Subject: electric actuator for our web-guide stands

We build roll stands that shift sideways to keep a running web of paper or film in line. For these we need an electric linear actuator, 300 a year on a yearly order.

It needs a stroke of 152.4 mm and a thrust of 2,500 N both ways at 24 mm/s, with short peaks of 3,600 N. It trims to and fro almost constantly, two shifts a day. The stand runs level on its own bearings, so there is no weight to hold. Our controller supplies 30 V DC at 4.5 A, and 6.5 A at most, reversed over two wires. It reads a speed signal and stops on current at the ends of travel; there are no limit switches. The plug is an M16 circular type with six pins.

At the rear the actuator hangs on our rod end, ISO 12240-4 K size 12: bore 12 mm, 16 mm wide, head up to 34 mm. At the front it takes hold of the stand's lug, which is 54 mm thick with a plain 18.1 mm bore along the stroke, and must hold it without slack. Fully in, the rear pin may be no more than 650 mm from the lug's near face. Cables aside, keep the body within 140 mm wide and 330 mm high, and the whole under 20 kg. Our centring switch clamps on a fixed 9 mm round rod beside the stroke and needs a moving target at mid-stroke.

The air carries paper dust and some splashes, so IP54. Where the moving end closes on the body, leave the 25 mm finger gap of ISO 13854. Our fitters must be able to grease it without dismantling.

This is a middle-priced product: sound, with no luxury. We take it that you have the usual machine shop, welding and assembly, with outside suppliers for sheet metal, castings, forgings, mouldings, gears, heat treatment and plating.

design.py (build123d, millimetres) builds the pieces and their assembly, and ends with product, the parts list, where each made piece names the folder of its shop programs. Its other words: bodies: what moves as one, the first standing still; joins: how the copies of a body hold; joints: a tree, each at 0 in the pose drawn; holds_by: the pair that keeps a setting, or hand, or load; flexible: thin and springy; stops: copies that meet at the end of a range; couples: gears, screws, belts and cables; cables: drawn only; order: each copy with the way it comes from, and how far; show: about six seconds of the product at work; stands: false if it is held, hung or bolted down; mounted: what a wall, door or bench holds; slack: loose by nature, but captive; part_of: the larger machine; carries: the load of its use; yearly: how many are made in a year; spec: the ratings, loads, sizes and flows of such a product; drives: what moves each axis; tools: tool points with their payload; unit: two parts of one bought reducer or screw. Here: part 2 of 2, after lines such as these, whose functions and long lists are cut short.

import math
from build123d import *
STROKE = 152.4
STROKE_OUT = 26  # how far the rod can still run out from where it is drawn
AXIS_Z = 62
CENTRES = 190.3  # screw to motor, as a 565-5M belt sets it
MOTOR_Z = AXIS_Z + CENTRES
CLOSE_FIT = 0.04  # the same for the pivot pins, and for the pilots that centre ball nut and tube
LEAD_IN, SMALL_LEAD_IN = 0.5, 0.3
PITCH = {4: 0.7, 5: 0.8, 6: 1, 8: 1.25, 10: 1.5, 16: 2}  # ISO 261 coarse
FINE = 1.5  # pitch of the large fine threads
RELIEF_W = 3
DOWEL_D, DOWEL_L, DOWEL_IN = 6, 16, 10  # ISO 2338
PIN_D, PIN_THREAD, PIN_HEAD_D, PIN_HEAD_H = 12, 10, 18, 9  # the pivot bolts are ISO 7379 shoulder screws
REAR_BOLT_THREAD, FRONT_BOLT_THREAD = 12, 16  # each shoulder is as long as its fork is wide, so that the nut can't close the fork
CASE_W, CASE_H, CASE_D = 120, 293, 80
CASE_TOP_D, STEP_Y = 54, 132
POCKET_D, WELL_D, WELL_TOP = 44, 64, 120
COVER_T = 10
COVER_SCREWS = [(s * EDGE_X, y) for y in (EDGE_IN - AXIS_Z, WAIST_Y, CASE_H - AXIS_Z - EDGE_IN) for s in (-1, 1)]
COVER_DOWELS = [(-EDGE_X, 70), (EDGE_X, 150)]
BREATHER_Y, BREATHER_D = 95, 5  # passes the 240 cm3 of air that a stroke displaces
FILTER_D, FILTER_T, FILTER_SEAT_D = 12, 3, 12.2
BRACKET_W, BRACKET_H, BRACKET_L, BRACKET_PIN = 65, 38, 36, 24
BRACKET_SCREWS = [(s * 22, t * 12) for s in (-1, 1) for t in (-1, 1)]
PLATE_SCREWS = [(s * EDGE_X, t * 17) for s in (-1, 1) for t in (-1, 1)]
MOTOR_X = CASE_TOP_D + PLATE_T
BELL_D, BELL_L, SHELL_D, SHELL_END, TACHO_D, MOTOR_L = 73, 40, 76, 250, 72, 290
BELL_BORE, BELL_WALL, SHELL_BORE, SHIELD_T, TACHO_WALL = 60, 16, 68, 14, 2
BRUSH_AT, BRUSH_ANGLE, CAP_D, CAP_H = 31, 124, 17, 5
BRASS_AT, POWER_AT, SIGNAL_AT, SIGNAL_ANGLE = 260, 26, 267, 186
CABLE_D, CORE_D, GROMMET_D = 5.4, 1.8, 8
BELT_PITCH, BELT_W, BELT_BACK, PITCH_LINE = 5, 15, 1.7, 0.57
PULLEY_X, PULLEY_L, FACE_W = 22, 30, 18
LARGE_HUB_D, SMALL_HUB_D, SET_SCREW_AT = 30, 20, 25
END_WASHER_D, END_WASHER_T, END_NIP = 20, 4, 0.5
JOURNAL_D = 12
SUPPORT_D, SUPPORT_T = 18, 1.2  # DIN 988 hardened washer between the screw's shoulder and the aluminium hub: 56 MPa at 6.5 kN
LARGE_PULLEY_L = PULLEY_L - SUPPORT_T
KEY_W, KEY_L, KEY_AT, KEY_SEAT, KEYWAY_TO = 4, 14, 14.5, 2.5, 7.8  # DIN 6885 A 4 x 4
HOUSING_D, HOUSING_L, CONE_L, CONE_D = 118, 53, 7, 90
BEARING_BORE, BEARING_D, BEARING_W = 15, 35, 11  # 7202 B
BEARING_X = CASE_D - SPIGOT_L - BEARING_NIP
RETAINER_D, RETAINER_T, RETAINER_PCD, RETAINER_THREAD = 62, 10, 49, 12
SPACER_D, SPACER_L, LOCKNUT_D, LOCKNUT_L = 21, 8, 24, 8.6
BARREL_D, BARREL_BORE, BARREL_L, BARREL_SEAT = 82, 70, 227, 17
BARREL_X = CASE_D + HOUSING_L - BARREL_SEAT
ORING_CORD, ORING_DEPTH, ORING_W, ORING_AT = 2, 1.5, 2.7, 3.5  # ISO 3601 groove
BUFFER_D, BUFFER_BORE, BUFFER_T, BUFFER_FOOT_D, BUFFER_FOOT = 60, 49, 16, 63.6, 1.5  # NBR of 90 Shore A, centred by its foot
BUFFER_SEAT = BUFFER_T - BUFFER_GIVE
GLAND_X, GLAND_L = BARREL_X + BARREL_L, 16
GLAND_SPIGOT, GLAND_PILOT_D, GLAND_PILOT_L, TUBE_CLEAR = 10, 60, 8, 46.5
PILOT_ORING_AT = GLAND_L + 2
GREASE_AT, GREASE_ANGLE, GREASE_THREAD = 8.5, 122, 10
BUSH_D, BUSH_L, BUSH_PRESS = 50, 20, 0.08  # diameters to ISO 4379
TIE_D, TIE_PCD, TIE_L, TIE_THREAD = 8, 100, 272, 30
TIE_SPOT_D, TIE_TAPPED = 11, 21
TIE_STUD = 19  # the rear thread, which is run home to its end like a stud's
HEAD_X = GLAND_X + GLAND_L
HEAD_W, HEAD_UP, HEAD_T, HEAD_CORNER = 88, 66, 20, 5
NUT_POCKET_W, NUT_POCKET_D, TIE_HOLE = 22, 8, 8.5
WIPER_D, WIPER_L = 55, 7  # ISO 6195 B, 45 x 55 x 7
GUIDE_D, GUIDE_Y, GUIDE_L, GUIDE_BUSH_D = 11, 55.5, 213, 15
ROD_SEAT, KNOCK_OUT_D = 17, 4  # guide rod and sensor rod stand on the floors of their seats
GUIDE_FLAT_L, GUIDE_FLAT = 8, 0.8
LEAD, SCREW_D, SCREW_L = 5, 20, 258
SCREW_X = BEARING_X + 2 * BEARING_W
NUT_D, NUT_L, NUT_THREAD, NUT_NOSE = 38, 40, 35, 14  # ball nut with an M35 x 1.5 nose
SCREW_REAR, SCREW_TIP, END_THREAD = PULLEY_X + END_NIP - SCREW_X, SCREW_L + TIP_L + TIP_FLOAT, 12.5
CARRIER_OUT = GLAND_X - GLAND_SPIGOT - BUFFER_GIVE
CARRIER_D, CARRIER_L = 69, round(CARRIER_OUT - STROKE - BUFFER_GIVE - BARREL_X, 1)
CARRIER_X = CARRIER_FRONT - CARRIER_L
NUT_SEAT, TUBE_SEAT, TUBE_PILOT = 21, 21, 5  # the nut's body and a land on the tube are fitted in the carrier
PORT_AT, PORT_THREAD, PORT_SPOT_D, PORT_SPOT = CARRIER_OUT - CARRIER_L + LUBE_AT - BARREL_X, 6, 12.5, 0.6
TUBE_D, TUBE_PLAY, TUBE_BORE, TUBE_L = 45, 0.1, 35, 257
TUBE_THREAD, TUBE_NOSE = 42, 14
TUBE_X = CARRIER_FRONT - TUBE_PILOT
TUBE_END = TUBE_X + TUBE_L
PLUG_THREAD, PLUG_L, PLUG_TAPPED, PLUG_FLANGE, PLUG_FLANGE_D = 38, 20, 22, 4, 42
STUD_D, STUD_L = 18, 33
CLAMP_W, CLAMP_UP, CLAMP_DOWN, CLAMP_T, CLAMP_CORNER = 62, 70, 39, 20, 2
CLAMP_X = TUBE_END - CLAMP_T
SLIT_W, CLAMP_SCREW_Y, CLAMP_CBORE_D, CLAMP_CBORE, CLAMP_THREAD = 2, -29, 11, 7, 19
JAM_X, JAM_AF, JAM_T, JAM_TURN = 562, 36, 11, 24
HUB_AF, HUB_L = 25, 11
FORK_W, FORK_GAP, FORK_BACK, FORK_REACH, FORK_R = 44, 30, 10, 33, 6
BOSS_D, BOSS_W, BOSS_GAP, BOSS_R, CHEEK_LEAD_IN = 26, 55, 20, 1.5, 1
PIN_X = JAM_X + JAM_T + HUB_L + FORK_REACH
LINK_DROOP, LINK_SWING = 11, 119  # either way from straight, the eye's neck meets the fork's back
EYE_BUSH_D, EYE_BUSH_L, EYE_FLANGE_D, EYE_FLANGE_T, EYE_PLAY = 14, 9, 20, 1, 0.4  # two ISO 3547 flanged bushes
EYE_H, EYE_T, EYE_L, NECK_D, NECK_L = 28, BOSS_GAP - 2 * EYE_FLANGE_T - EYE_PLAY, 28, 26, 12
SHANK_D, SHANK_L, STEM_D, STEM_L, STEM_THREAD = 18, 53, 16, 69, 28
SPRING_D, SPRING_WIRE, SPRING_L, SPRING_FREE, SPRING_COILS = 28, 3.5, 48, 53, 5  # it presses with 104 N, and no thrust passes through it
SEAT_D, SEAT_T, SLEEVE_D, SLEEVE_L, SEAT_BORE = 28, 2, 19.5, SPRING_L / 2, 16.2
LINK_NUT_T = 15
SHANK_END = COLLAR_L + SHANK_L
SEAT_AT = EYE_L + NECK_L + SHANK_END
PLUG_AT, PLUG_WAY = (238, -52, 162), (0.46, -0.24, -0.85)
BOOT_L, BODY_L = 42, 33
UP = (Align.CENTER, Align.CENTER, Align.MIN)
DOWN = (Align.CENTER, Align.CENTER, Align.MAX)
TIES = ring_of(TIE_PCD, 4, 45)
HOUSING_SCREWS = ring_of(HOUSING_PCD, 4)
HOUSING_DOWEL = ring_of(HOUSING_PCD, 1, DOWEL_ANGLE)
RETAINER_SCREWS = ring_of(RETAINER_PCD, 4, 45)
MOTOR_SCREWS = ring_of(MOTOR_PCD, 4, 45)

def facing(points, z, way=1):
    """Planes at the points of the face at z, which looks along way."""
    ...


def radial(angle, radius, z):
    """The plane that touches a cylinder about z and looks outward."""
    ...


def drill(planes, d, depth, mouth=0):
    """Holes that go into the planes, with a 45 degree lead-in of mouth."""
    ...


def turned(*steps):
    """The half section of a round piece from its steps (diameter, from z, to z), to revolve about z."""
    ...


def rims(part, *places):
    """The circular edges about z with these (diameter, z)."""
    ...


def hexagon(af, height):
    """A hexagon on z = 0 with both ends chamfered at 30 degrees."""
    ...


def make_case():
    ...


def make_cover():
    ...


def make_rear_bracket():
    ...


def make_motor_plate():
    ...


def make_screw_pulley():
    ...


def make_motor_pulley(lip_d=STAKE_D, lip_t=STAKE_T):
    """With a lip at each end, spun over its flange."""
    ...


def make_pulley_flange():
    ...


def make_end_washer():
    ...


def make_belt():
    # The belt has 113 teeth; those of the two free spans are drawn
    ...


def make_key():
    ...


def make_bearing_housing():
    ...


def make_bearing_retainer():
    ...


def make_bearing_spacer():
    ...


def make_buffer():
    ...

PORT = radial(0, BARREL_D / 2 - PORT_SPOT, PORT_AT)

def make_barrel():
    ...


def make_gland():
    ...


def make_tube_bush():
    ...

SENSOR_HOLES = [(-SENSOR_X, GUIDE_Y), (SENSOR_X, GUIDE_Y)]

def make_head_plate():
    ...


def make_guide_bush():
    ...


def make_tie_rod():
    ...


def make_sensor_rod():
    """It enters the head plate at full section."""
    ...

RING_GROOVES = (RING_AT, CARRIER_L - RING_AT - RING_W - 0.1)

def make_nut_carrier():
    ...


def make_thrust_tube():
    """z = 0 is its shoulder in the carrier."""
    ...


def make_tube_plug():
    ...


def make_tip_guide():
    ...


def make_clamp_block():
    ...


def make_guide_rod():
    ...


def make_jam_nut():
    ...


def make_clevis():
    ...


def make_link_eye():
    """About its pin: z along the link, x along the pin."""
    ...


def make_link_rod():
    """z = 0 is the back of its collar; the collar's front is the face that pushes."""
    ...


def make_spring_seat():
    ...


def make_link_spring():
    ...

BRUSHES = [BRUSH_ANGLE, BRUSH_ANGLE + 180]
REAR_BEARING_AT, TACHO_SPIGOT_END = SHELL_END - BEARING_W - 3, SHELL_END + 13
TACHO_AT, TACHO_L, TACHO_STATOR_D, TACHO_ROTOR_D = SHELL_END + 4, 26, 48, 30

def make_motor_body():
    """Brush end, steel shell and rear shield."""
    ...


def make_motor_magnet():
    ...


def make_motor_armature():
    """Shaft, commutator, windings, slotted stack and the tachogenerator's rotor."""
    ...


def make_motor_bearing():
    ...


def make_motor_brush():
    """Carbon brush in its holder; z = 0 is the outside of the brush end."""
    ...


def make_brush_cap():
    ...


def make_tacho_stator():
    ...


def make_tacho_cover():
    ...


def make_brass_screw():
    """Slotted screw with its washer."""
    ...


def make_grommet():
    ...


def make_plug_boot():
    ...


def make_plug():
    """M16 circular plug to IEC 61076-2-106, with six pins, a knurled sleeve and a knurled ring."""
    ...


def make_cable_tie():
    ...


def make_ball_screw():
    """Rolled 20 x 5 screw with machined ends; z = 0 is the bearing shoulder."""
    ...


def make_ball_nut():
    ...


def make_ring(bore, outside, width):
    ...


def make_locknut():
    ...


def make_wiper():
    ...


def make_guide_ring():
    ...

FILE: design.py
def make_filter():
    with BuildPart() as p:
        Cylinder(FILTER_D / 2, FILTER_T, align=UP)
    return p.part


def make_o_ring(bore):
    with BuildPart() as p:
        Torus((bore + ORING_CORD) / 2, ORING_CORD / 2)
    return p.part


def socket(af, top, depth):
    with BuildSketch(Plane.XY.offset(top), mode=Mode.PRIVATE) as s:
        RegularPolygon(af / 2, 6, major_radius=False)
    extrude(s.sketch, -depth, mode=Mode.SUBTRACT)


def make_cap_screw(d, length):
    head, key = {5: (8.5, 4), 6: (10, 5), 8: (13, 6), 10: (16, 8)}[d]
    with BuildPart() as p:
        revolve(turned((d, -length, 0), (head, 0, d)), Axis.Z)
        chamfer(rims(p, (d, -length)), 0.6)
        chamfer(rims(p, (head, d)), d / 10)
        socket(key, d, 0.55 * d)
    return p.part


def make_sunk_screw(length):
    with BuildPart() as p:
        Cylinder(2.5, length, align=DOWN)
        Cone(2.5, 5.6, 3.1, align=DOWN)
        chamfer(rims(p, (5, -length)), 0.5)
        socket(3, 0, 2.2)
    return p.part


def make_set_screw(d, length):
    with BuildPart() as p:
        Cylinder(d / 2, length, align=DOWN)
        chamfer(rims(p, (d, -length)), 0.1 * d)
        socket(d / 2, 0, 0.39 * min(length, 2 * d))
    return p.part


def make_dowel():
    with BuildPart() as p:
        Cylinder(DOWEL_D / 2, DOWEL_L, align=UP)
        chamfer(p.edges().filter_by(GeomType.CIRCLE), 0.6)
    return p.part


def make_port_screw():
    with BuildPart() as p:
        with BuildSketch(Plane.XZ):
            with BuildLine():
                Polyline((2.1, 3.3), (0, 3.3), (0, -6), (PORT_THREAD / 2, -6), (PORT_THREAD / 2, 0), (5.25, 0), (5.25, 0.5))
                RadiusArc((5.25, 0.5), (2.1, 3.3), -5.6)
            make_face()
        revolve(axis=Axis.Z)
        chamfer(rims(p, (PORT_THREAD, -6)), 0.6)
        socket(4, 3.3, 2.1)
    return p.part


def make_pivot_bolt(length, thread_l):
    shoulder, tip = PIN_D - CLOSE_FIT, -length - thread_l
    with BuildPart() as p:
        revolve(turned((PIN_THREAD, tip, -length), (shoulder, -length, 0), (PIN_HEAD_D, 0, PIN_HEAD_H)), Axis.Z)
        chamfer(rims(p, (PIN_THREAD, tip), (PIN_HEAD_D, PIN_HEAD_H)), 1)
        chamfer(rims(p, (shoulder, -length)), SMALL_LEAD_IN)
        socket(6, PIN_HEAD_H, 5)
    return p.part


def make_eye_bush():
    """z = 0 is the underside of its flange."""
    inner = EYE_FLANGE_T - EYE_BUSH_L
    with BuildPart() as p:
        revolve(turned((EYE_BUSH_D, inner, 0), (EYE_FLANGE_D, 0, EYE_FLANGE_T)), Axis.Z)
        chamfer(rims(p, (EYE_BUSH_D, inner)), SMALL_LEAD_IN)
        drill(facing([(0, 0)], EYE_FLANGE_T), PIN_D, EYE_BUSH_L, LEAD_IN)
    return p.part


def make_nut(d, af, height, collar=0):
    with BuildPart() as p:
        add(hexagon(af, height))
        if collar:
            revolve(turned((0.94 * af, height, height + collar)), Axis.Z)
            fillet(rims(p, (0.94 * af, height + collar)), 1.3)
        drill(facing([(0, 0)], height + collar), d, height + collar)
    return p.part


# ---- Places
def at(x, across=0, up=0, turn=0, back=False):
    """On the stroke's axis or beside it, with the piece's z along +x, or along -x if back."""
    place = Location(Plane((x, across, AXIS_Z + up), x_dir=(0, 1, 0), z_dir=(1, 0, 0))) * Rot(Z=turn)
    return place * Rot(X=180) if back else place


def on_pin(x, y, way):
    return Location(Plane((x, y, AXIS_Z), x_dir=(1, 0, 0), z_dir=(0, way, 0)))


def on_link(s, back=False):
    return at(PIN_X) * Rot(X=LINK_DROOP) * Pos(0, 0, s) * Rot(X=180 * back)


MOTOR = at(MOTOR_X, up=CENTRES)
SMALL_PULLEY = at(PULLEY_X, up=CENTRES)
REAR_PIN_X = -COVER_T - BRACKET_PIN
NUT_FACE_X = HEAD_X + HEAD_T - NUT_POCKET_D
TIP_X = SCREW_X + SCREW_L
SPRING_END = SEAT_AT + 2 * SEAT_T + SPRING_L
PLUG = Location(Plane(PLUG_AT, x_dir=Vector(PLUG_WAY).cross(Vector(0, -1, 0)), z_dir=PLUG_WAY))
TIE_AT, TIE_WAY = (212, -28, 171), (0.82, 0.48, -0.3)
CABLE_TIE = Plane(TIE_AT, x_dir=Vector(TIE_WAY).cross(Vector(-0.2, 1, 0)), z_dir=TIE_WAY)
WASHER_6 = (6.4, 18, 1.6)  # ISO 7093
NYLON_6 = (6.4, 12, 1.6)

if __name__ == "__main__":
    assembly = Compound(children=[
        at(0) * make_case(),  # Belt case-1
        at(WELL_D, up=BREATHER_Y) * make_filter(),  # Breather filter-1
        at(0) * make_cover(),  # Rear cover-1
        *[at(-COVER_T, x, y, back=True) * make_cap_screw(10, 25) for x, y in COVER_SCREWS],  # Cover screw
        *[at(DOWEL_IN - DOWEL_L, x, y) * make_dowel() for x, y in COVER_DOWELS],  # Cover dowel
        at(-COVER_T) * make_rear_bracket(),  # Rear bracket-1
        *[at(0, x, y) * make_cap_screw(6, 25) for x, y in BRACKET_SCREWS],  # Bracket screw
        on_pin(REAR_PIN_X, BRACKET_W / 2, 1) * make_pivot_bolt(BRACKET_W, REAR_BOLT_THREAD),  # Rear pivot bolt-1
        on_pin(REAR_PIN_X, -BRACKET_W / 2, -1) * make_nut(PIN_THREAD, 16, 8.4, 3),  # Rear pivot nut-1
        at(CASE_TOP_D, up=CENTRES) * make_motor_plate(),  # Motor plate-1
        *[at(MOTOR_X, x, y + CENTRES) * make_ring(*WASHER_6) for x, y in PLATE_SCREWS],  # Plate washer
        *[at(MOTOR_X + WASHER_6[2], x, y + CENTRES) * make_cap_screw(6, 20) for x, y in PLATE_SCREWS],  # Plate screw
        *[at(CASE_TOP_D + 0.1, x, y + CENTRES, back=True) * make_sunk_screw(16) for x, y in MOTOR_SCREWS],  # Motor screw
        MOTOR * make_motor_body(),  # Motor body-1
        MOTOR * make_motor_armature(),  # Motor armature-1
        *[MOTOR * Rot(Z=a - 70) * make_motor_magnet() for a in BRUSHES],  # Motor magnet
        *[MOTOR * Pos(0, 0, z) * make_motor_bearing() for z in (3, REAR_BEARING_AT)],  # Motor bearing
        *[MOTOR * Location(radial(a, BELL_D / 2, BRUSH_AT)) * make_motor_brush() for a in BRUSHES],  # Motor brush
        *[MOTOR * Location(radial(a, BELL_D / 2, BRUSH_AT)) * make_brush_cap() for a in BRUSHES],  # Brush cap
        MOTOR * make_tacho_stator(),  # Tacho stator-1
        MOTOR * make_tacho_cover(),  # Tacho cover-1
        *[MOTOR * Location(radial(a, TACHO_D / 2, BRASS_AT)) * make_brass_screw() for a in BRUSHES],  # Brass screw
        MOTOR * Location(radial(180, BELL_D / 2, POWER_AT)) * make_grommet(),  # Grommet-1
        MOTOR * Location(radial(SIGNAL_ANGLE, TACHO_D / 2, SIGNAL_AT)) * make_grommet(),  # Grommet-2
        PLUG * make_plug(),  # Plug-1
        PLUG * make_plug_boot(),  # Plug boot-1
        Location(CABLE_TIE) * make_cable_tie(),  # Cable tie-1
        SMALL_PULLEY * make_motor_pulley(),  # Motor pulley-1
        at(PULLEY_X, up=CENTRES, back=True) * make_pulley_flange(),  # Pulley flange-1
        at(PULLEY_X + FACE_W, up=CENTRES) * make_pulley_flange(),  # Pulley flange-2
        at(PULLEY_X + FACE_W / 2, up=CENTRES) * make_key(),  # Key-1
        SMALL_PULLEY * Location(radial(90, JOURNAL_D / 2 + 4, SET_SCREW_AT)) * make_set_screw(4, 4),  # Pulley set screw-1
        at(PULLEY_X + (FACE_W - BELT_W) / 2) * make_belt(),  # Belt-1
        at(PULLEY_X) * make_screw_pulley(),  # Screw pulley-1
        at(PULLEY_X + LARGE_PULLEY_L) * make_ring(JOURNAL_D, SUPPORT_D, SUPPORT_T),  # Support washer-1
        at(PULLEY_X + KEY_AT + KEY_L / 2) * make_key(),  # Key-2
        at(PULLEY_X, back=True) * make_end_washer(),  # End washer-1
        at(PULLEY_X - END_WASHER_T, back=True) * make_cap_screw(5, 12),  # End screw-1
        at(CASE_D) * make_bearing_housing(),  # Bearing housing-1
        *[at(WELL_D, x, y, back=True) * make_cap_screw(8, 30) for x, y in HOUSING_SCREWS],  # Housing screw
        *[at(CASE_D + DOWEL_IN - DOWEL_L, x, y) * make_dowel() for x, y in HOUSING_DOWEL],  # Housing dowel
        *[at(BEARING_X + k * BEARING_W) * make_ring(BEARING_BORE, 21.4, BEARING_W) for k in (0, 1)],  # Bearing inner ring
        *[at(BEARING_X + k * BEARING_W) * make_ring(21.5, BEARING_D, BEARING_W) for k in (0, 1)],  # Bearing outer ring
        at(BEARING_X, back=True) * make_bearing_retainer(),  # Bearing retainer-1
        *[at(BEARING_X - RETAINER_T, x, y, back=True) * make_cap_screw(5, 20) for x, y in RETAINER_SCREWS],  # Retainer screw
        at(BEARING_X - SPACER_L) * make_bearing_spacer(),  # Bearing spacer-1
        at(BEARING_X - SPACER_L - LOCKNUT_L) * make_locknut(),  # Locknut-1
        at(SCREW_X) * make_ball_screw(),  # Ball screw-1
        at(CARRIER_X + NUT_SEAT) * make_ball_nut(),  # Ball nut-1
        at(TIP_X) * make_tip_guide(),  # Tip guide-1
        at(SCREW_X + SCREW_TIP) * make_end_washer(),  # End washer-2
        at(SCREW_X + SCREW_TIP + END_WASHER_T) * make_cap_screw(5, 12),  # End screw-2
        at(BARREL_X - BUFFER_SEAT) * make_buffer(),  # Buffer-1
        at(CARRIER_OUT + BUFFER_T, back=True) * make_buffer(),  # Buffer-2
        at(BARREL_X) * make_barrel(),  # Barrel-1
        at(BARREL_X) * Location(PORT) * make_ring(*NYLON_6),  # Port washer-1
        at(BARREL_X) * Location(PORT.offset(NYLON_6[2])) * make_port_screw(),  # Port screw-1
        at(BARREL_X + ORING_AT + ORING_W / 2) * make_o_ring(BARREL_D - 2 * ORING_DEPTH),  # Barrel O-ring-1
        at(GLAND_X) * make_gland(),  # Gland-1
        at(GLAND_X - ORING_AT - ORING_W / 2) * make_o_ring(BARREL_BORE - 2 * ORING_DEPTH),  # Gland O-ring-1
        at(GLAND_X + PILOT_ORING_AT + ORING_W / 2) * make_o_ring(GLAND_PILOT_D - 2 * ORING_DEPTH),  # Head O-ring-1
        at(GLAND_X) * Location(radial(GREASE_ANGLE, BARREL_D / 2 - 0.3, GREASE_AT)) * make_set_screw(6, 8),  # Grease plug-1
        at(HEAD_X + GLAND_PILOT_L - BUSH_L) * make_tube_bush(),  # Tube bush-1
        at(HEAD_X) * make_head_plate(),  # Head plate-1
        at(HEAD_X + HEAD_T - WIPER_L) * make_wiper(),  # Wiper-1
        at(HEAD_X, up=GUIDE_Y) * make_guide_bush(),  # Guide bush-1
        *[at(CASE_D + HOUSING_L - CONE_L - TIE_STUD, x, y) * make_tie_rod() for x, y in TIES],  # Tie rod
        *[at(NUT_FACE_X, x, y, turn=15) * make_nut(TIE_D, 13, 6.8) for x, y in TIES],  # Tie nut
        at(HEAD_X, *SENSOR_HOLES[0]) * make_sensor_rod(),  # Sensor rod-1
        at(CARRIER_X) * make_nut_carrier(),  # Nut carrier-1
        *[at(CARRIER_X + z + 0.05, turn=90 + 180 * k) * make_guide_ring() for k, z in enumerate(RING_GROOVES)],  # Guide ring
        at(TUBE_X) * make_thrust_tube(),  # Thrust tube-1
        at(TUBE_END) * make_tube_plug(),  # Tube plug-1
        at(CLAMP_X) * make_clamp_block(),  # Clamp block-1
        at(CLAMP_X + CLAMP_T / 2, up=CLAMP_SCREW_Y) * Location(radial(180, CLAMP_W / 2 - CLAMP_CBORE, 0)) * make_cap_screw(6, 40),  # Clamp screw-1
        at(CLAMP_X + ROD_SEAT, up=GUIDE_Y) * make_guide_rod(),  # Guide rod-1
        at(CLAMP_X, up=GUIDE_Y) * Location(radial(90, GUIDE_D / 2 - GUIDE_FLAT + 8, CLAMP_T / 2)) * make_set_screw(4, 8),  # Guide set screw-1
        at(JAM_X, turn=JAM_TURN) * make_jam_nut(),  # Jam nut-1
        Location((PIN_X, 0, AXIS_Z)) * make_clevis(),  # Clevis-1
        on_pin(PIN_X, BOSS_W / 2, 1) * make_pivot_bolt(BOSS_W, FRONT_BOLT_THREAD),  # Front pivot bolt-1
        on_pin(PIN_X, -BOSS_W / 2, -1) * make_nut(PIN_THREAD, 16, 10),  # Front pivot nut-1
        on_link(0) * make_link_eye(),  # Link eye-1
        *[on_pin(PIN_X, way * EYE_T / 2, way) * make_eye_bush() for way in (1, -1)],  # Eye bush
        on_link(EYE_L + NECK_L) * make_link_rod(),  # Link rod-1
        on_link(SEAT_AT) * make_spring_seat(),  # Spring seat-1
        on_link(SEAT_AT + SEAT_T) * make_link_spring(),  # Link spring-1
        on_link(SPRING_END, back=True) * make_spring_seat(),  # Spring seat-2
        on_link(SPRING_END) * Rot(Z=15) * make_nut(STEM_D, 24, LINK_NUT_T),  # Link nut-1
    ])


# ---- The product
def copies(name, count):
    return [f"{name}-{k + 1}" for k in range(count)]


def made(name, material, finish, *threads, **more):
    return {name: {"folder": name.lower().replace(" ", "_"), "material": material, "finish": finish,
                   **({"threads": list(threads)} if threads else {}), **more}}


def thread(male, d, pitch, z0, z1, x=0, y=0):
    return {"male": male, "d": d, "pitch": pitch, "from": [x, y, z0], "to": [x, y, z1]}


def put(names, way=None, travel=30, **more):
    step = {"put": [names] if isinstance(names, str) else names, **more}
    return {**step, "from": list(way), "travel": travel} if way else step


def cable(d, points, finish="black rubber", plug=()):
    """A cable through points on the frame, and then in the plug, heading from the point before to the one after."""
    bodies, points = ["frame"] * len(points) + ["plug"] * len(plug), [*points, *plug]
    ways = [(Vector(points[min(k + 1, len(points) - 1)]) - Vector(points[max(k - 1, 0)])).normalized() for k in range(len(points))]
    return {"d": d, "finish": finish,
            "through": [[b, [round(c, 2) for c in Vector(p)], [round(c, 3) for c in w]] for b, p, w in zip(bodies, points, ways)]}


def on_motor(angle, radius, z):
    return (MOTOR * Location(radial(angle, radius, z))).position


def in_plug(side):
    return [(PLUG * Pos(side * CABLE_D / 2, 0, z)).position for z in (0, BOOT_L / 3, BOOT_L + 6)]


def in_tie(side, z):
    return CABLE_TIE.from_local_coords((side * CABLE_D / 2, 0, z))


ALU, STEEL, FREE_STEEL, MILD = "aluminium 6061-T6", "steel C45", "free-cutting steel 11SMnPb30", "mild steel S235"
STAINLESS, CAST_STEEL, BRONZE, ACETAL, RUBBER = "stainless steel 420", "cast steel", "phosphor bronze", "acetal (POM)", "rubber NBR"
BLACK, GLOSS, OXIDE, ZINC = "#232422 anodised aluminium", "#121314 anodised aluminium", "blackened steel", "zinc steel"
MOTOR_UNIT = "brushed DC motor 30 V 4.5 A 72 W 860 rpm 0.8 Nm with tachogenerator"
PLUG_UNIT = "M16 circular plug, 6 pins, 7 A, with shrink boot"
SCREW_UNIT = "ball screw 20 x 5 with machined ends and nose-threaded nut"
BEARING_UNIT = "angular contact ball bearing 7202 B 2RS, 15 x 35 x 11, matched for pairing"
FRONT, REAR, NEAR, FAR, ABOVE = (1, 0, 0), (-1, 0, 0), (0, -1, 0), (0, 1, 0), (0, 0, 1)
MOTOR_PARTS = ["Motor body-1", "Motor armature-1", "Tacho stator-1", "Tacho cover-1",
               *[c for n in ("Motor magnet", "Motor bearing", "Motor brush", "Brush cap", "Brass screw", "Grommet") for c in copies(n, 2)]]
GREASE_WAY = tuple(round(c, 3) for c in (at(0) * Location(radial(GREASE_ANGLE, 0, 0))).z_axis.direction)
LINK_WAY = tuple(round(c, 4) for c in on_link(0).z_axis.direction)

product = {
    "name": "Web-guide linear actuator, 30 V DC, 152.4 mm stroke",
    "yearly": 300,
    "pieces": {
        **made("Belt case", ALU, BLACK),
        **made("Rear cover", ALU, BLACK),
        **made("Rear bracket", STEEL, OXIDE),
        **made("Motor plate", ALU, BLACK),
        **made("Motor pulley", MILD, OXIDE, set=True),
        **made("Pulley flange", FREE_STEEL, OXIDE),
        **made("Screw pulley", ALU, "aluminium"),
        **made("End washer", FREE_STEEL, OXIDE),
        **made("Bearing housing", ALU, GLOSS,
               *[thread(False, TIE_D, PITCH[TIE_D], HOUSING_L - CONE_L, HOUSING_L - CONE_L - TIE_TAPPED, x, y) for x, y in TIES]),
        **made("Bearing retainer", FREE_STEEL, OXIDE),
        **made("Bearing spacer", STEEL, OXIDE),
        **made("Buffer", RUBBER, "black rubber"),
        **made("Barrel", ALU, GLOSS, {"male": False, "d": PORT_THREAD, "pitch": PITCH[PORT_THREAD],
                                      "from": [BARREL_D / 2 - PORT_SPOT, 0, PORT_AT], "to": [BARREL_BORE / 2, 0, PORT_AT]}),
        **made("Gland", ALU, GLOSS),
        **made("Tube bush", BRONZE, "bronze"),
        **made("Head plate", ALU, BLACK),
        **made("Guide bush", BRONZE, "bronze"),
        **made("Tie rod", STEEL, OXIDE, thread(True, TIE_D, PITCH[TIE_D], 0, TIE_STUD), thread(True, TIE_D, PITCH[TIE_D], TIE_L, TIE_L - TIE_THREAD)),
        **made("Sensor rod", STAINLESS, "stainless steel"),
        **made("Nut carrier", ALU, "aluminium", thread(False, NUT_THREAD, FINE, NUT_SEAT, CARRIER_L - TUBE_SEAT),
               thread(False, TUBE_THREAD, FINE, CARRIER_L - TUBE_PILOT, CARRIER_L - TUBE_SEAT + RELIEF_W)),
        **made("Thrust tube", ALU, "#5c5a4b anodised aluminium", thread(True, TUBE_THREAD, FINE, -TUBE_NOSE, -RELIEF_W),
               thread(False, PLUG_THREAD, FINE, TUBE_L, TUBE_L - PLUG_TAPPED)),
        **made("Tube plug", FREE_STEEL, OXIDE, thread(True, PLUG_THREAD, FINE, -PLUG_L, -RELIEF_W),
               thread(True, STUD_D, FINE, PLUG_FLANGE + STUD_L, PLUG_FLANGE + RELIEF_W)),
        **made("Tip guide", ACETAL, "white plastic"),
        **made("Clamp block", ALU, BLACK),
        **made("Guide rod", STAINLESS, "stainless steel"),
        **made("Jam nut", FREE_STEEL, OXIDE, thread(False, STUD_D, FINE, 0, JAM_T)),
        **made("Clevis", CAST_STEEL, OXIDE, {"male": False, "d": STUD_D, "pitch": FINE,
                                              "from": [-FORK_REACH - HUB_L, 0, 0], "to": [FORK_BACK - FORK_REACH, 0, 0]}),
        **made("Link eye", MILD, "#4a463f steel"),
        **made("Link rod", MILD, "#4a463f steel", thread(True, STEM_D, PITCH[STEM_D], SHANK_END + STEM_L, SHANK_END + STEM_L - STEM_THREAD)),
        **made("Spring seat", FREE_STEEL, OXIDE),
        **made("Link spring", "spring steel", ZINC),
        "Motor body": {"bought": MOTOR_UNIT, "material": "steel", "finish": "#262626 paint", "grams": 1950,
                       "threads": [thread(False, 5, PITCH[5], 0, 11, x, y) for x, y in MOTOR_SCREWS]},
        "Motor armature": {"bought": MOTOR_UNIT, "material": "steel", "finish": "steel", "grams": 2400},
        "Motor magnet": {"bought": MOTOR_UNIT, "material": "ferrite", "finish": "dark grey paint", "grams": 410},
        "Motor bearing": {"bought": MOTOR_UNIT, "material": "steel", "finish": "steel", "grams": 45},
        "Motor brush": {"bought": MOTOR_UNIT, "material": "brass", "finish": "brass", "grams": 8},
        "Brush cap": {"bought": MOTOR_UNIT, "material": "bakelite", "finish": "black plastic", "grams": 2},
        "Tacho stator": {"bought": MOTOR_UNIT, "material": "steel", "finish": "steel", "grams": 170},
        "Tacho cover": {"bought": MOTOR_UNIT, "material": "aluminium", "finish": "#262626 paint", "grams": 65},
        "Brass screw": {"bought": MOTOR_UNIT, "material": "brass", "finish": "brass", "grams": 3},
        "Grommet": {"bought": MOTOR_UNIT, "material": "rubber", "finish": "black rubber", "grams": 0.2},
        "Plug": {"bought": PLUG_UNIT, "material": "brass", "finish": "nickel", "grams": 38},
        "Plug boot": {"bought": PLUG_UNIT, "material": "rubber", "finish": "black rubber", "grams": 4},
        "Cable tie": {"bought": "cable tie 2.5 mm", "material": "PA6", "finish": "white plastic", "grams": 0.2},
        "Belt": {"bought": "toothed belt HTD 565-5M-15", "material": "rubber", "finish": "black rubber", "grams": 32},
        "Key": {"bought": "parallel key DIN 6885 A 4x4x14", "material": "steel", "finish": "steel", "grams": 1.6},
        "Support washer": {"bought": "hardened support washer DIN 988 S 12x18x1.2", "material": "steel", "finish": "steel", "grams": 1.3},
        "Eye bush": {"bought": "flanged plain bush ISO 3547 12x14x9, steel backed and PTFE lined", "material": "bronze", "finish": "dark grey paint",
                     "grams": 4},
        "Ball screw": {"bought": SCREW_UNIT, "material": "steel", "finish": "steel", "grams": 640,
                       "threads": [thread(True, BEARING_BORE, 1, PULLEY_X + PULLEY_L - SCREW_X, BEARING_X - SPACER_L + 2 - SCREW_X),
                                   thread(False, 5, PITCH[5], SCREW_REAR, SCREW_REAR + END_THREAD),
                                   thread(False, 5, PITCH[5], SCREW_TIP, SCREW_TIP - END_THREAD)]},
        "Ball nut": {"bought": SCREW_UNIT, "material": "steel", "finish": "steel", "grams": 290,
                     "threads": [thread(True, NUT_THREAD, FINE, NUT_NOSE, 0)]},
        "Bearing inner ring": {"bought": BEARING_UNIT, "material": "steel", "finish": "steel", "grams": 14},
        "Bearing outer ring": {"bought": BEARING_UNIT, "material": "steel", "finish": "steel", "grams": 31},
        "Locknut": {"bought": "self-locking bearing nut GUK M15x1", "material": "steel", "finish": ZINC, "grams": 15,
                    "threads": [thread(False, BEARING_BORE, 1, 0, LOCKNUT_L)]},
        "Guide ring": {"bought": "PTFE guide band 9.7 x 1.5, cut for a 70 bore", "material": "PTFE", "finish": "#d9c58a plastic", "grams": 7,
                       "flexible": True},
        "Wiper": {"bought": "rod wiper seal 45 x 55 x 7, metal cased", "material": RUBBER, "finish": "black rubber", "grams": 12},
        "Barrel O-ring": {"bought": "ORING 79x2", "material": RUBBER},
        "Gland O-ring": {"bought": "ORING 67x2", "material": RUBBER},
        "Head O-ring": {"bought": "ORING 57x2", "material": RUBBER},
        "Breather filter": {"bought": "sintered bronze filter disc 12 x 3, 80 um", "material": "bronze", "finish": "bronze", "grams": 2},
        "Cover screw": {"bought": "ISO4762 M10x25", "finish": OXIDE},
        "Bracket screw": {"bought": "ISO4762 M6x25", "finish": OXIDE},
        "Plate screw": {"bought": "ISO4762 M6x20", "finish": OXIDE},
        "Plate washer": {"bought": "large washer ISO 7093 M6", "material": "steel", "finish": ZINC, "grams": 2.8},
        "Motor screw": {"bought": "ISO10642 M5x16", "finish": OXIDE},

        "Housing screw": {"bought": "ISO4762 M8x30", "finish": OXIDE},
        "Retainer screw": {"bought": "ISO4762 M5x20", "finish": OXIDE},
        "End screw": {"bought": "ISO4762 M5x12", "finish": OXIDE},
        "Clamp screw": {"bought": "ISO4762 M6x40", "finish": OXIDE},
        "Pulley set screw": {"bought": "ISO4026 M4x4", "finish": OXIDE},
        "Guide set screw": {"bought": "ISO4026 M4x8", "finish": ZINC},
        "Grease plug": {"bought": "ISO4026 M6x8", "finish": OXIDE},
        "Port screw": {"bought": "ISO7380 M6x6", "finish": OXIDE},
        "Port washer": {"bought": "NYLON M6", "finish": "black plastic"},
        "Cover dowel": {"bought": "ISO2338 6x16"},
        "Housing dowel": {"bought": "ISO2338 6x16"},
        "Tie nut": {"bought": "ISO4032 M8", "finish": ZINC},
        "Rear pivot bolt": {"bought": "shoulder screw 12x65 with thread M10x12, 12.9", "material": "steel", "finish": ZINC, "grams": 80,
                            "threads": [thread(True, PIN_THREAD, PITCH[PIN_THREAD], -BRACKET_W, -BRACKET_W - REAR_BOLT_THREAD)]},
        "Rear pivot nut": {"bought": "ISO7040 M10", "finish": ZINC},
        "Front pivot bolt": {"bought": "shoulder screw ISO 7379 12x55 M10, 12.9", "material": "steel", "finish": OXIDE, "grams": 73,
                             "threads": [thread(True, PIN_THREAD, PITCH[PIN_THREAD], -BOSS_W, -BOSS_W - FRONT_BOLT_THREAD)]},
        "Front pivot nut": {"bought": "all-metal lock nut ISO 7042 M10", "material": "steel", "finish": ZINC, "grams": 11,
                            "threads": [thread(False, PIN_THREAD, PITCH[PIN_THREAD], 0, 10)]},
        "Link nut": {"bought": "all-metal lock nut ISO 7042 M16", "material": "steel", "finish": ZINC, "grams": 35,
                     "threads": [thread(False, STEM_D, PITCH[STEM_D], 0, LINK_NUT_T)]},
    },
    "bodies": {
        "frame": ["Belt case-1"],
        "rotor": ["Motor armature-1", "Motor pulley-1", *copies("Pulley flange", 2), "Key-1", "Pulley set screw-1"],
        "screw": ["Ball screw-1", "Screw pulley-1", "Support washer-1", "Key-2", "Bearing spacer-1", "Locknut-1", "Tip guide-1",
                  *copies("Bearing inner ring", 2), *copies("End washer", 2), *copies("End screw", 2)],
        "rod": ["Thrust tube-1", "Ball nut-1", "Nut carrier-1", *copies("Guide ring", 2), "Tube plug-1", "Clamp block-1", "Clamp screw-1",
                "Guide rod-1", "Guide set screw-1", "Jam nut-1", "Clevis-1", "Front pivot bolt-1", "Front pivot nut-1"],
        "plug": ["Plug-1", "Plug boot-1"],
        "link": ["Link eye-1", *copies("Eye bush", 2), "Link rod-1", *copies("Spring seat", 2), "Link spring-1", "Link nut-1"],
    },
    "joins": [
        ["Tube bush-1", "Gland-1", "press"],
        ["Guide bush-1", "Head plate-1", "press"],
        ["Wiper-1", "Head plate-1", "press"],
        *[[c, "Link eye-1", "press"] for c in copies("Eye bush", 2)],
        ["Housing dowel-1", "Bearing housing-1", "press"],
        *[[c, "Belt case-1", "press"] for c in copies("Cover dowel", 2)],
        *[["Motor pulley-1", c, "stake"] for c in copies("Pulley flange", 2)],
        ["Buffer-1", "Bearing housing-1", "glue"],
        ["Buffer-2", "Gland-1", "glue"],
        ["Breather filter-1", "Belt case-1", "glue"],
        ["Sensor rod-1", "Head plate-1", "glue"],  # retaining compound
        ["Clamp block-1", "Thrust tube-1", "clamp"],
        ["Plug boot-1", "Plug-1", "glue"],  # the shrink boot is lined with adhesive
        ["Link rod-1", "Link eye-1", "weld"],  # a MIG fillet of 3 all round behind the collar, whose bead isn't drawn
        ["Ball nut-1", "Nut carrier-1", "glue"],
        ["Thrust tube-1", "Nut carrier-1", "glue"],
        ["Tube plug-1", "Thrust tube-1", "glue"],
        ["Pulley set screw-1", "Motor pulley-1", "glue"],
        ["Guide set screw-1", "Clamp block-1", "glue"],
        ["Grease plug-1", "Gland-1", "glue"],
        *[[c, "Ball screw-1", "glue"] for c in copies("End screw", 2)],
        *[[c, "Bearing housing-1", "glue"] for c in copies("Retainer screw", 4) + copies("Tie rod", 4)],
    ],
    # The clamp block stops 29.6 mm from the head plate, and 25.6 with the buffer squeezed home: the finger gap of ISO 13854
    "joints": [
        {"name": "stroke", "type": "slide", "on": "frame", "moves": "rod", "at": [HEAD_X, 0, AXIS_Z], "axis": [1, 0, 0],
         "range": [STROKE_OUT - STROKE, STROKE_OUT]},
        {"name": "screw", "type": "hinge", "on": "frame", "moves": "screw", "at": [BEARING_X + BEARING_W, 0, AXIS_Z], "axis": [1, 0, 0]},
        {"name": "rotor", "type": "hinge", "on": "frame", "moves": "rotor", "at": [MOTOR_X, 0, MOTOR_Z], "axis": [1, 0, 0]},
        {"name": "link", "type": "hinge", "on": "rod", "moves": "link", "at": [PIN_X, 0, AXIS_Z], "axis": [0, 1, 0],
         "range": [-LINK_SWING - LINK_DROOP, LINK_SWING - LINK_DROOP], "holds_by": "posed"},
        {"name": "plug", "type": "hinge", "on": "frame", "moves": "plug", "at": list(PLUG_AT), "axis": [1, 0, 0],
         "slack": True},
    ],
    # A run into a buffer at full speed trips the controller at 3600 N; the armature's 2.8 J then bring it to 4900 N and 3.1 mm, a fifth of the rubber.
    # Ball nut (24 kN static) and bearing (17 kN) bear that. After 4 mm the carrier meets metal, before anything else does.
    "stops": [
        {"joint": "stroke", "at": STROKE_OUT, "between": ["Nut carrier-1", "Buffer-2"]},
        {"joint": "stroke", "at": STROKE_OUT - STROKE, "between": ["Nut carrier-1", "Buffer-1"]},
        *[{"joint": "link", "at": way * LINK_SWING - LINK_DROOP, "between": ["Link eye-1", "Clevis-1"]} for way in (-1, 1)],
    ],
    "couples": [
        {"follows": "screw", "drive": "stroke", "ratio": -360 / LEAD, "between": ["Ball screw-1", "Ball nut-1"], "unit": True},
        {"follows": "rotor", "drive": "screw", "between": ["Motor pulley-1", "Screw pulley-1"], "belt": "Belt-1"},
    ],
    # 0.8 N m x 3 x 0.95 (belt) x 0.9 (screw) x 2 pi / 5 mm = 2580 N; 860 rpm / 3 x 5 mm = 24 mm/s; the controller limits at 6.5 A.
    "drives": [{"joint": "stroke", "by": ["Motor body-1", "Motor armature-1"], "rated": 2500, "peak": 3600, "speed": 24, "brake": False}],
    "tools": [{"on": "Clevis-1", "at": [PIN_X, 0, AXIS_Z], "payload_kg": 255}],
    "carries": [{"on": ["Clevis-1"], "newtons": 2500, "way": [-1, 0, 0]},
                {"on": ["Spring seat-1"], "newtons": 2500, "way": list(LINK_WAY)}],
    # One rail: 30 V DC, 4.5 A rated and 6.5 A peak, from the fused, reversing PWM bridge of the web-guide controller, a cabinet of its own.
    # Motor: plug pins 1 and 2 to the two brushes and pin 3 to the frame, by the power cable (3 x 0.75 mm2).
    # Tachogenerator: pins 4 and 5 to the controller's speed input and pin 6 to the screen, by the signal cable (2 x 0.25 mm2).
    # The machine's stop button cuts the bridge's supply. There is no brake, fan or limit switch: the controller stops on current at the buffers.
    # A centring switch is the stand's accessory, on a lead of its own: it clamps on the sensor rod and sees the guide rod's end
    "cables": [
        cable(CABLE_D, [on_motor(180, 29, POWER_AT), on_motor(180, 38, POWER_AT), (93, -49, 250), (106, -54, 240), (128, -54, 225), (159, -48, 204),
                        (190, -39, 181), in_tie(-1, 0), (234, -16, 160), (257, -1, 159), (280, 19, 169), (300, 37, 188), (309, 44, 234),
                        (305, 32, 280), (289, 8, 299), (275, -12, 303), (260, -32, 294), (247, -45, 266), (238, -48, 228), (233, -49, 193)],
              plug=in_plug(-1)),
        cable(CABLE_D, [on_motor(SIGNAL_ANGLE, TACHO_STATOR_D / 2, SIGNAL_AT), on_motor(SIGNAL_ANGLE, 38, SIGNAL_AT), (324, -50, 247),
                        (309, -57, 246), (273, -60, 237), (240, -60, 222), (217, -54, 205), (207, -42, 187), in_tie(1, 0), (233, -13, 166),
                        (255, 6, 171), (280, 31, 190), (295, 44, 230), (296, 32, 277), (287, 6, 293.5), (276, -14, 296), (264, -33, 286),
                        (252, -48, 262), (243.5, -51, 226), (239, -51, 193)], plug=in_plug(1)),
        cable(CORE_D, [on_motor(180, 29, POWER_AT), on_motor(170, 24, POWER_AT), on_motor(155, 23, BRUSH_AT - 2),
                       on_motor(BRUSHES[0] + 14, 24, BRUSH_AT)], "red plastic"),
        cable(CORE_D, [on_motor(180, 29, POWER_AT), on_motor(192, 24, POWER_AT), on_motor(225, 23, POWER_AT), on_motor(260, 23, BRUSH_AT),
                       on_motor(BRUSHES[1] - 14, 24, BRUSH_AT)], "blue plastic"),
        cable(CORE_D, [on_motor(180, 29, POWER_AT), on_motor(180, 23, POWER_AT - 3), on_motor(180, 21, BELL_WALL)], "green plastic"),
    ],
    "order": [
        put("Bearing housing-1"),
        put("Buffer-1", FRONT),
        put("Housing dowel-1", REAR),
        put(["Bearing inner ring-2", "Bearing outer ring-2"], REAR),
        put(["Bearing inner ring-1", "Bearing outer ring-1"], REAR),
        put("Bearing retainer-1", REAR),
        put(copies("Retainer screw", 4), REAR),
        put(["Ball screw-1", "Ball nut-1"], FRONT, 120),
        put("Bearing spacer-1", REAR, 55),
        put("Locknut-1", REAR, 45),
        {"group": "piston", "steps": [put("Nut carrier-1"), put(copies("Guide ring", 2), in_place="wound")]},
        put("@piston", FRONT, 125),
        put("Tip guide-1", FRONT),
        put("End washer-2", FRONT),
        put("End screw-2", FRONT),
        put("Thrust tube-1", FRONT, 100),
        put("Tube plug-1", FRONT),
        {"group": "barrel", "steps": [put("Barrel-1"), put("Barrel O-ring-1", REAR, 15)]},
        put("@barrel", FRONT, 485),
        {"group": "gland", "steps": [put("Gland-1"), put("Tube bush-1", FRONT), put("Gland O-ring-1", REAR, 15),
                                     put("Head O-ring-1", FRONT, 15), put("Buffer-2", REAR), put("Grease plug-1", GREASE_WAY, 15)]},
        put("@gland", FRONT, 270),
        put(copies("Tie rod", 4), FRONT, 40),
        {"group": "head", "steps": [put("Head plate-1"), put("Guide bush-1", REAR), put("Wiper-1", FRONT), put("Sensor rod-1", REAR)]},
        put("@head", FRONT, 400),
        put(copies("Tie nut", 4), FRONT, 15),
        {"group": "block", "steps": [put("Clamp block-1"), put("Guide rod-1", REAR), put("Guide set screw-1", ABOVE, 15)]},
        put("@block", FRONT, 260),
        put("Clamp screw-1", NEAR, 55),  # tightened while a pin through the port clocks the carrier by its funnel
        put("Port washer-1", FAR, 10),
        put("Port screw-1", FAR, 15),
        put("Belt case-1", REAR, 70),
        put("Breather filter-1", REAR, 75),
        put(copies("Housing screw", 4), REAR, 105),
        put("Support washer-1", REAR, 60),
        put("Key-2", FAR, 8),
        put("Screw pulley-1", REAR, 60),
        put("End washer-1", REAR),
        put("End screw-1", REAR, 40),
        {"group": "small pulley", "steps": [put("Motor pulley-1"), put("Pulley flange-1", REAR, 10), put("Pulley flange-2", FRONT, 15)]},
        {"group": "motor", "steps": [put(MOTOR_PARTS), put("Motor plate-1", REAR, 50), put(copies("Motor screw", 4), REAR),
                                     put("Key-1", FAR, 8), put("@small pulley", REAR, 40), put("Pulley set screw-1", ABOVE, 15)]},
        put("@motor", FRONT, 70),
        put(copies("Plate washer", 4), FRONT, 10),
        put(copies("Plate screw", 4), FRONT),
        # With the screws just loose the belt goes on slack; a wedge on the case's step lifts the plate until a span rings at 110 Hz, which is 100 N.
        put("Belt-1", in_place="wound"),
        put(copies("Cover dowel", 2), REAR),
        {"group": "cover", "steps": [put("Rear cover-1"), put("Rear bracket-1", REAR), put(copies("Bracket screw", 4), FRONT)]},
        put("@cover", REAR),
        put(copies("Cover screw", 6), REAR),
        put("Rear pivot bolt-1", FAR, 90),
        put("Rear pivot nut-1", NEAR),
        put("Jam nut-1", FRONT, 35),
        put("Clevis-1", FRONT),
        {"group": "spring link", "steps": [put("Link eye-1"), put("Link rod-1", LINK_WAY), put("Eye bush-1", FAR, 15), put("Eye bush-2", NEAR, 15),
                                           put("Spring seat-1", LINK_WAY, 80), put("Link spring-1", LINK_WAY, 80),
                                           put("Spring seat-2", LINK_WAY, 55), put("Link nut-1", LINK_WAY)]},
        put("@spring link", FRONT, 40),
        put("Front pivot bolt-1", FAR, 80),
        put("Front pivot nut-1", NEAR),
        put(["Plug-1", "Plug boot-1"], NEAR),
        put("Cable tie-1", in_place="tied"),
    ],
    "show": [
        {"move": {"link": -LINK_DROOP}, "seconds": 0.4},
        {"move": {"stroke": -60}, "seconds": 2.5, "steady": True},
        {"move": {"stroke": -44}, "seconds": 0.7, "steady": True},
        {"move": {"stroke": STROKE_OUT - STROKE / 2}, "seconds": 0.4, "steady": True},
        {"move": {"stroke": STROKE_OUT}, "seconds": 3.2, "steady": True},
    ],
    "stands": False,
    "mounted": ["Rear bracket-1"],
    "part_of": "web-guiding roll stand",
    "spec": {
        "grams": 17000,
        "volts": 30,
        "watts": 135,
        "ip": 54,  # the flat seams of cover, bracket, motor plate and housing have a film of non-setting sealant
        "loads": [{"on": "Clevis-1", "newtons": 2500, "way": [-1, 0, 0], "at": [PIN_X, 0, AXIS_Z]},
                  {"on": "Link rod-1", "newtons": 2500, "way": [-c for c in LINK_WAY]},
                  {"on": "Spring seat-1", "newtons": 2500, "way": list(LINK_WAY)},
                  {"on": "Nut carrier-1", "newtons": 4900, "way": [-1, 0, 0]}],
    },
}
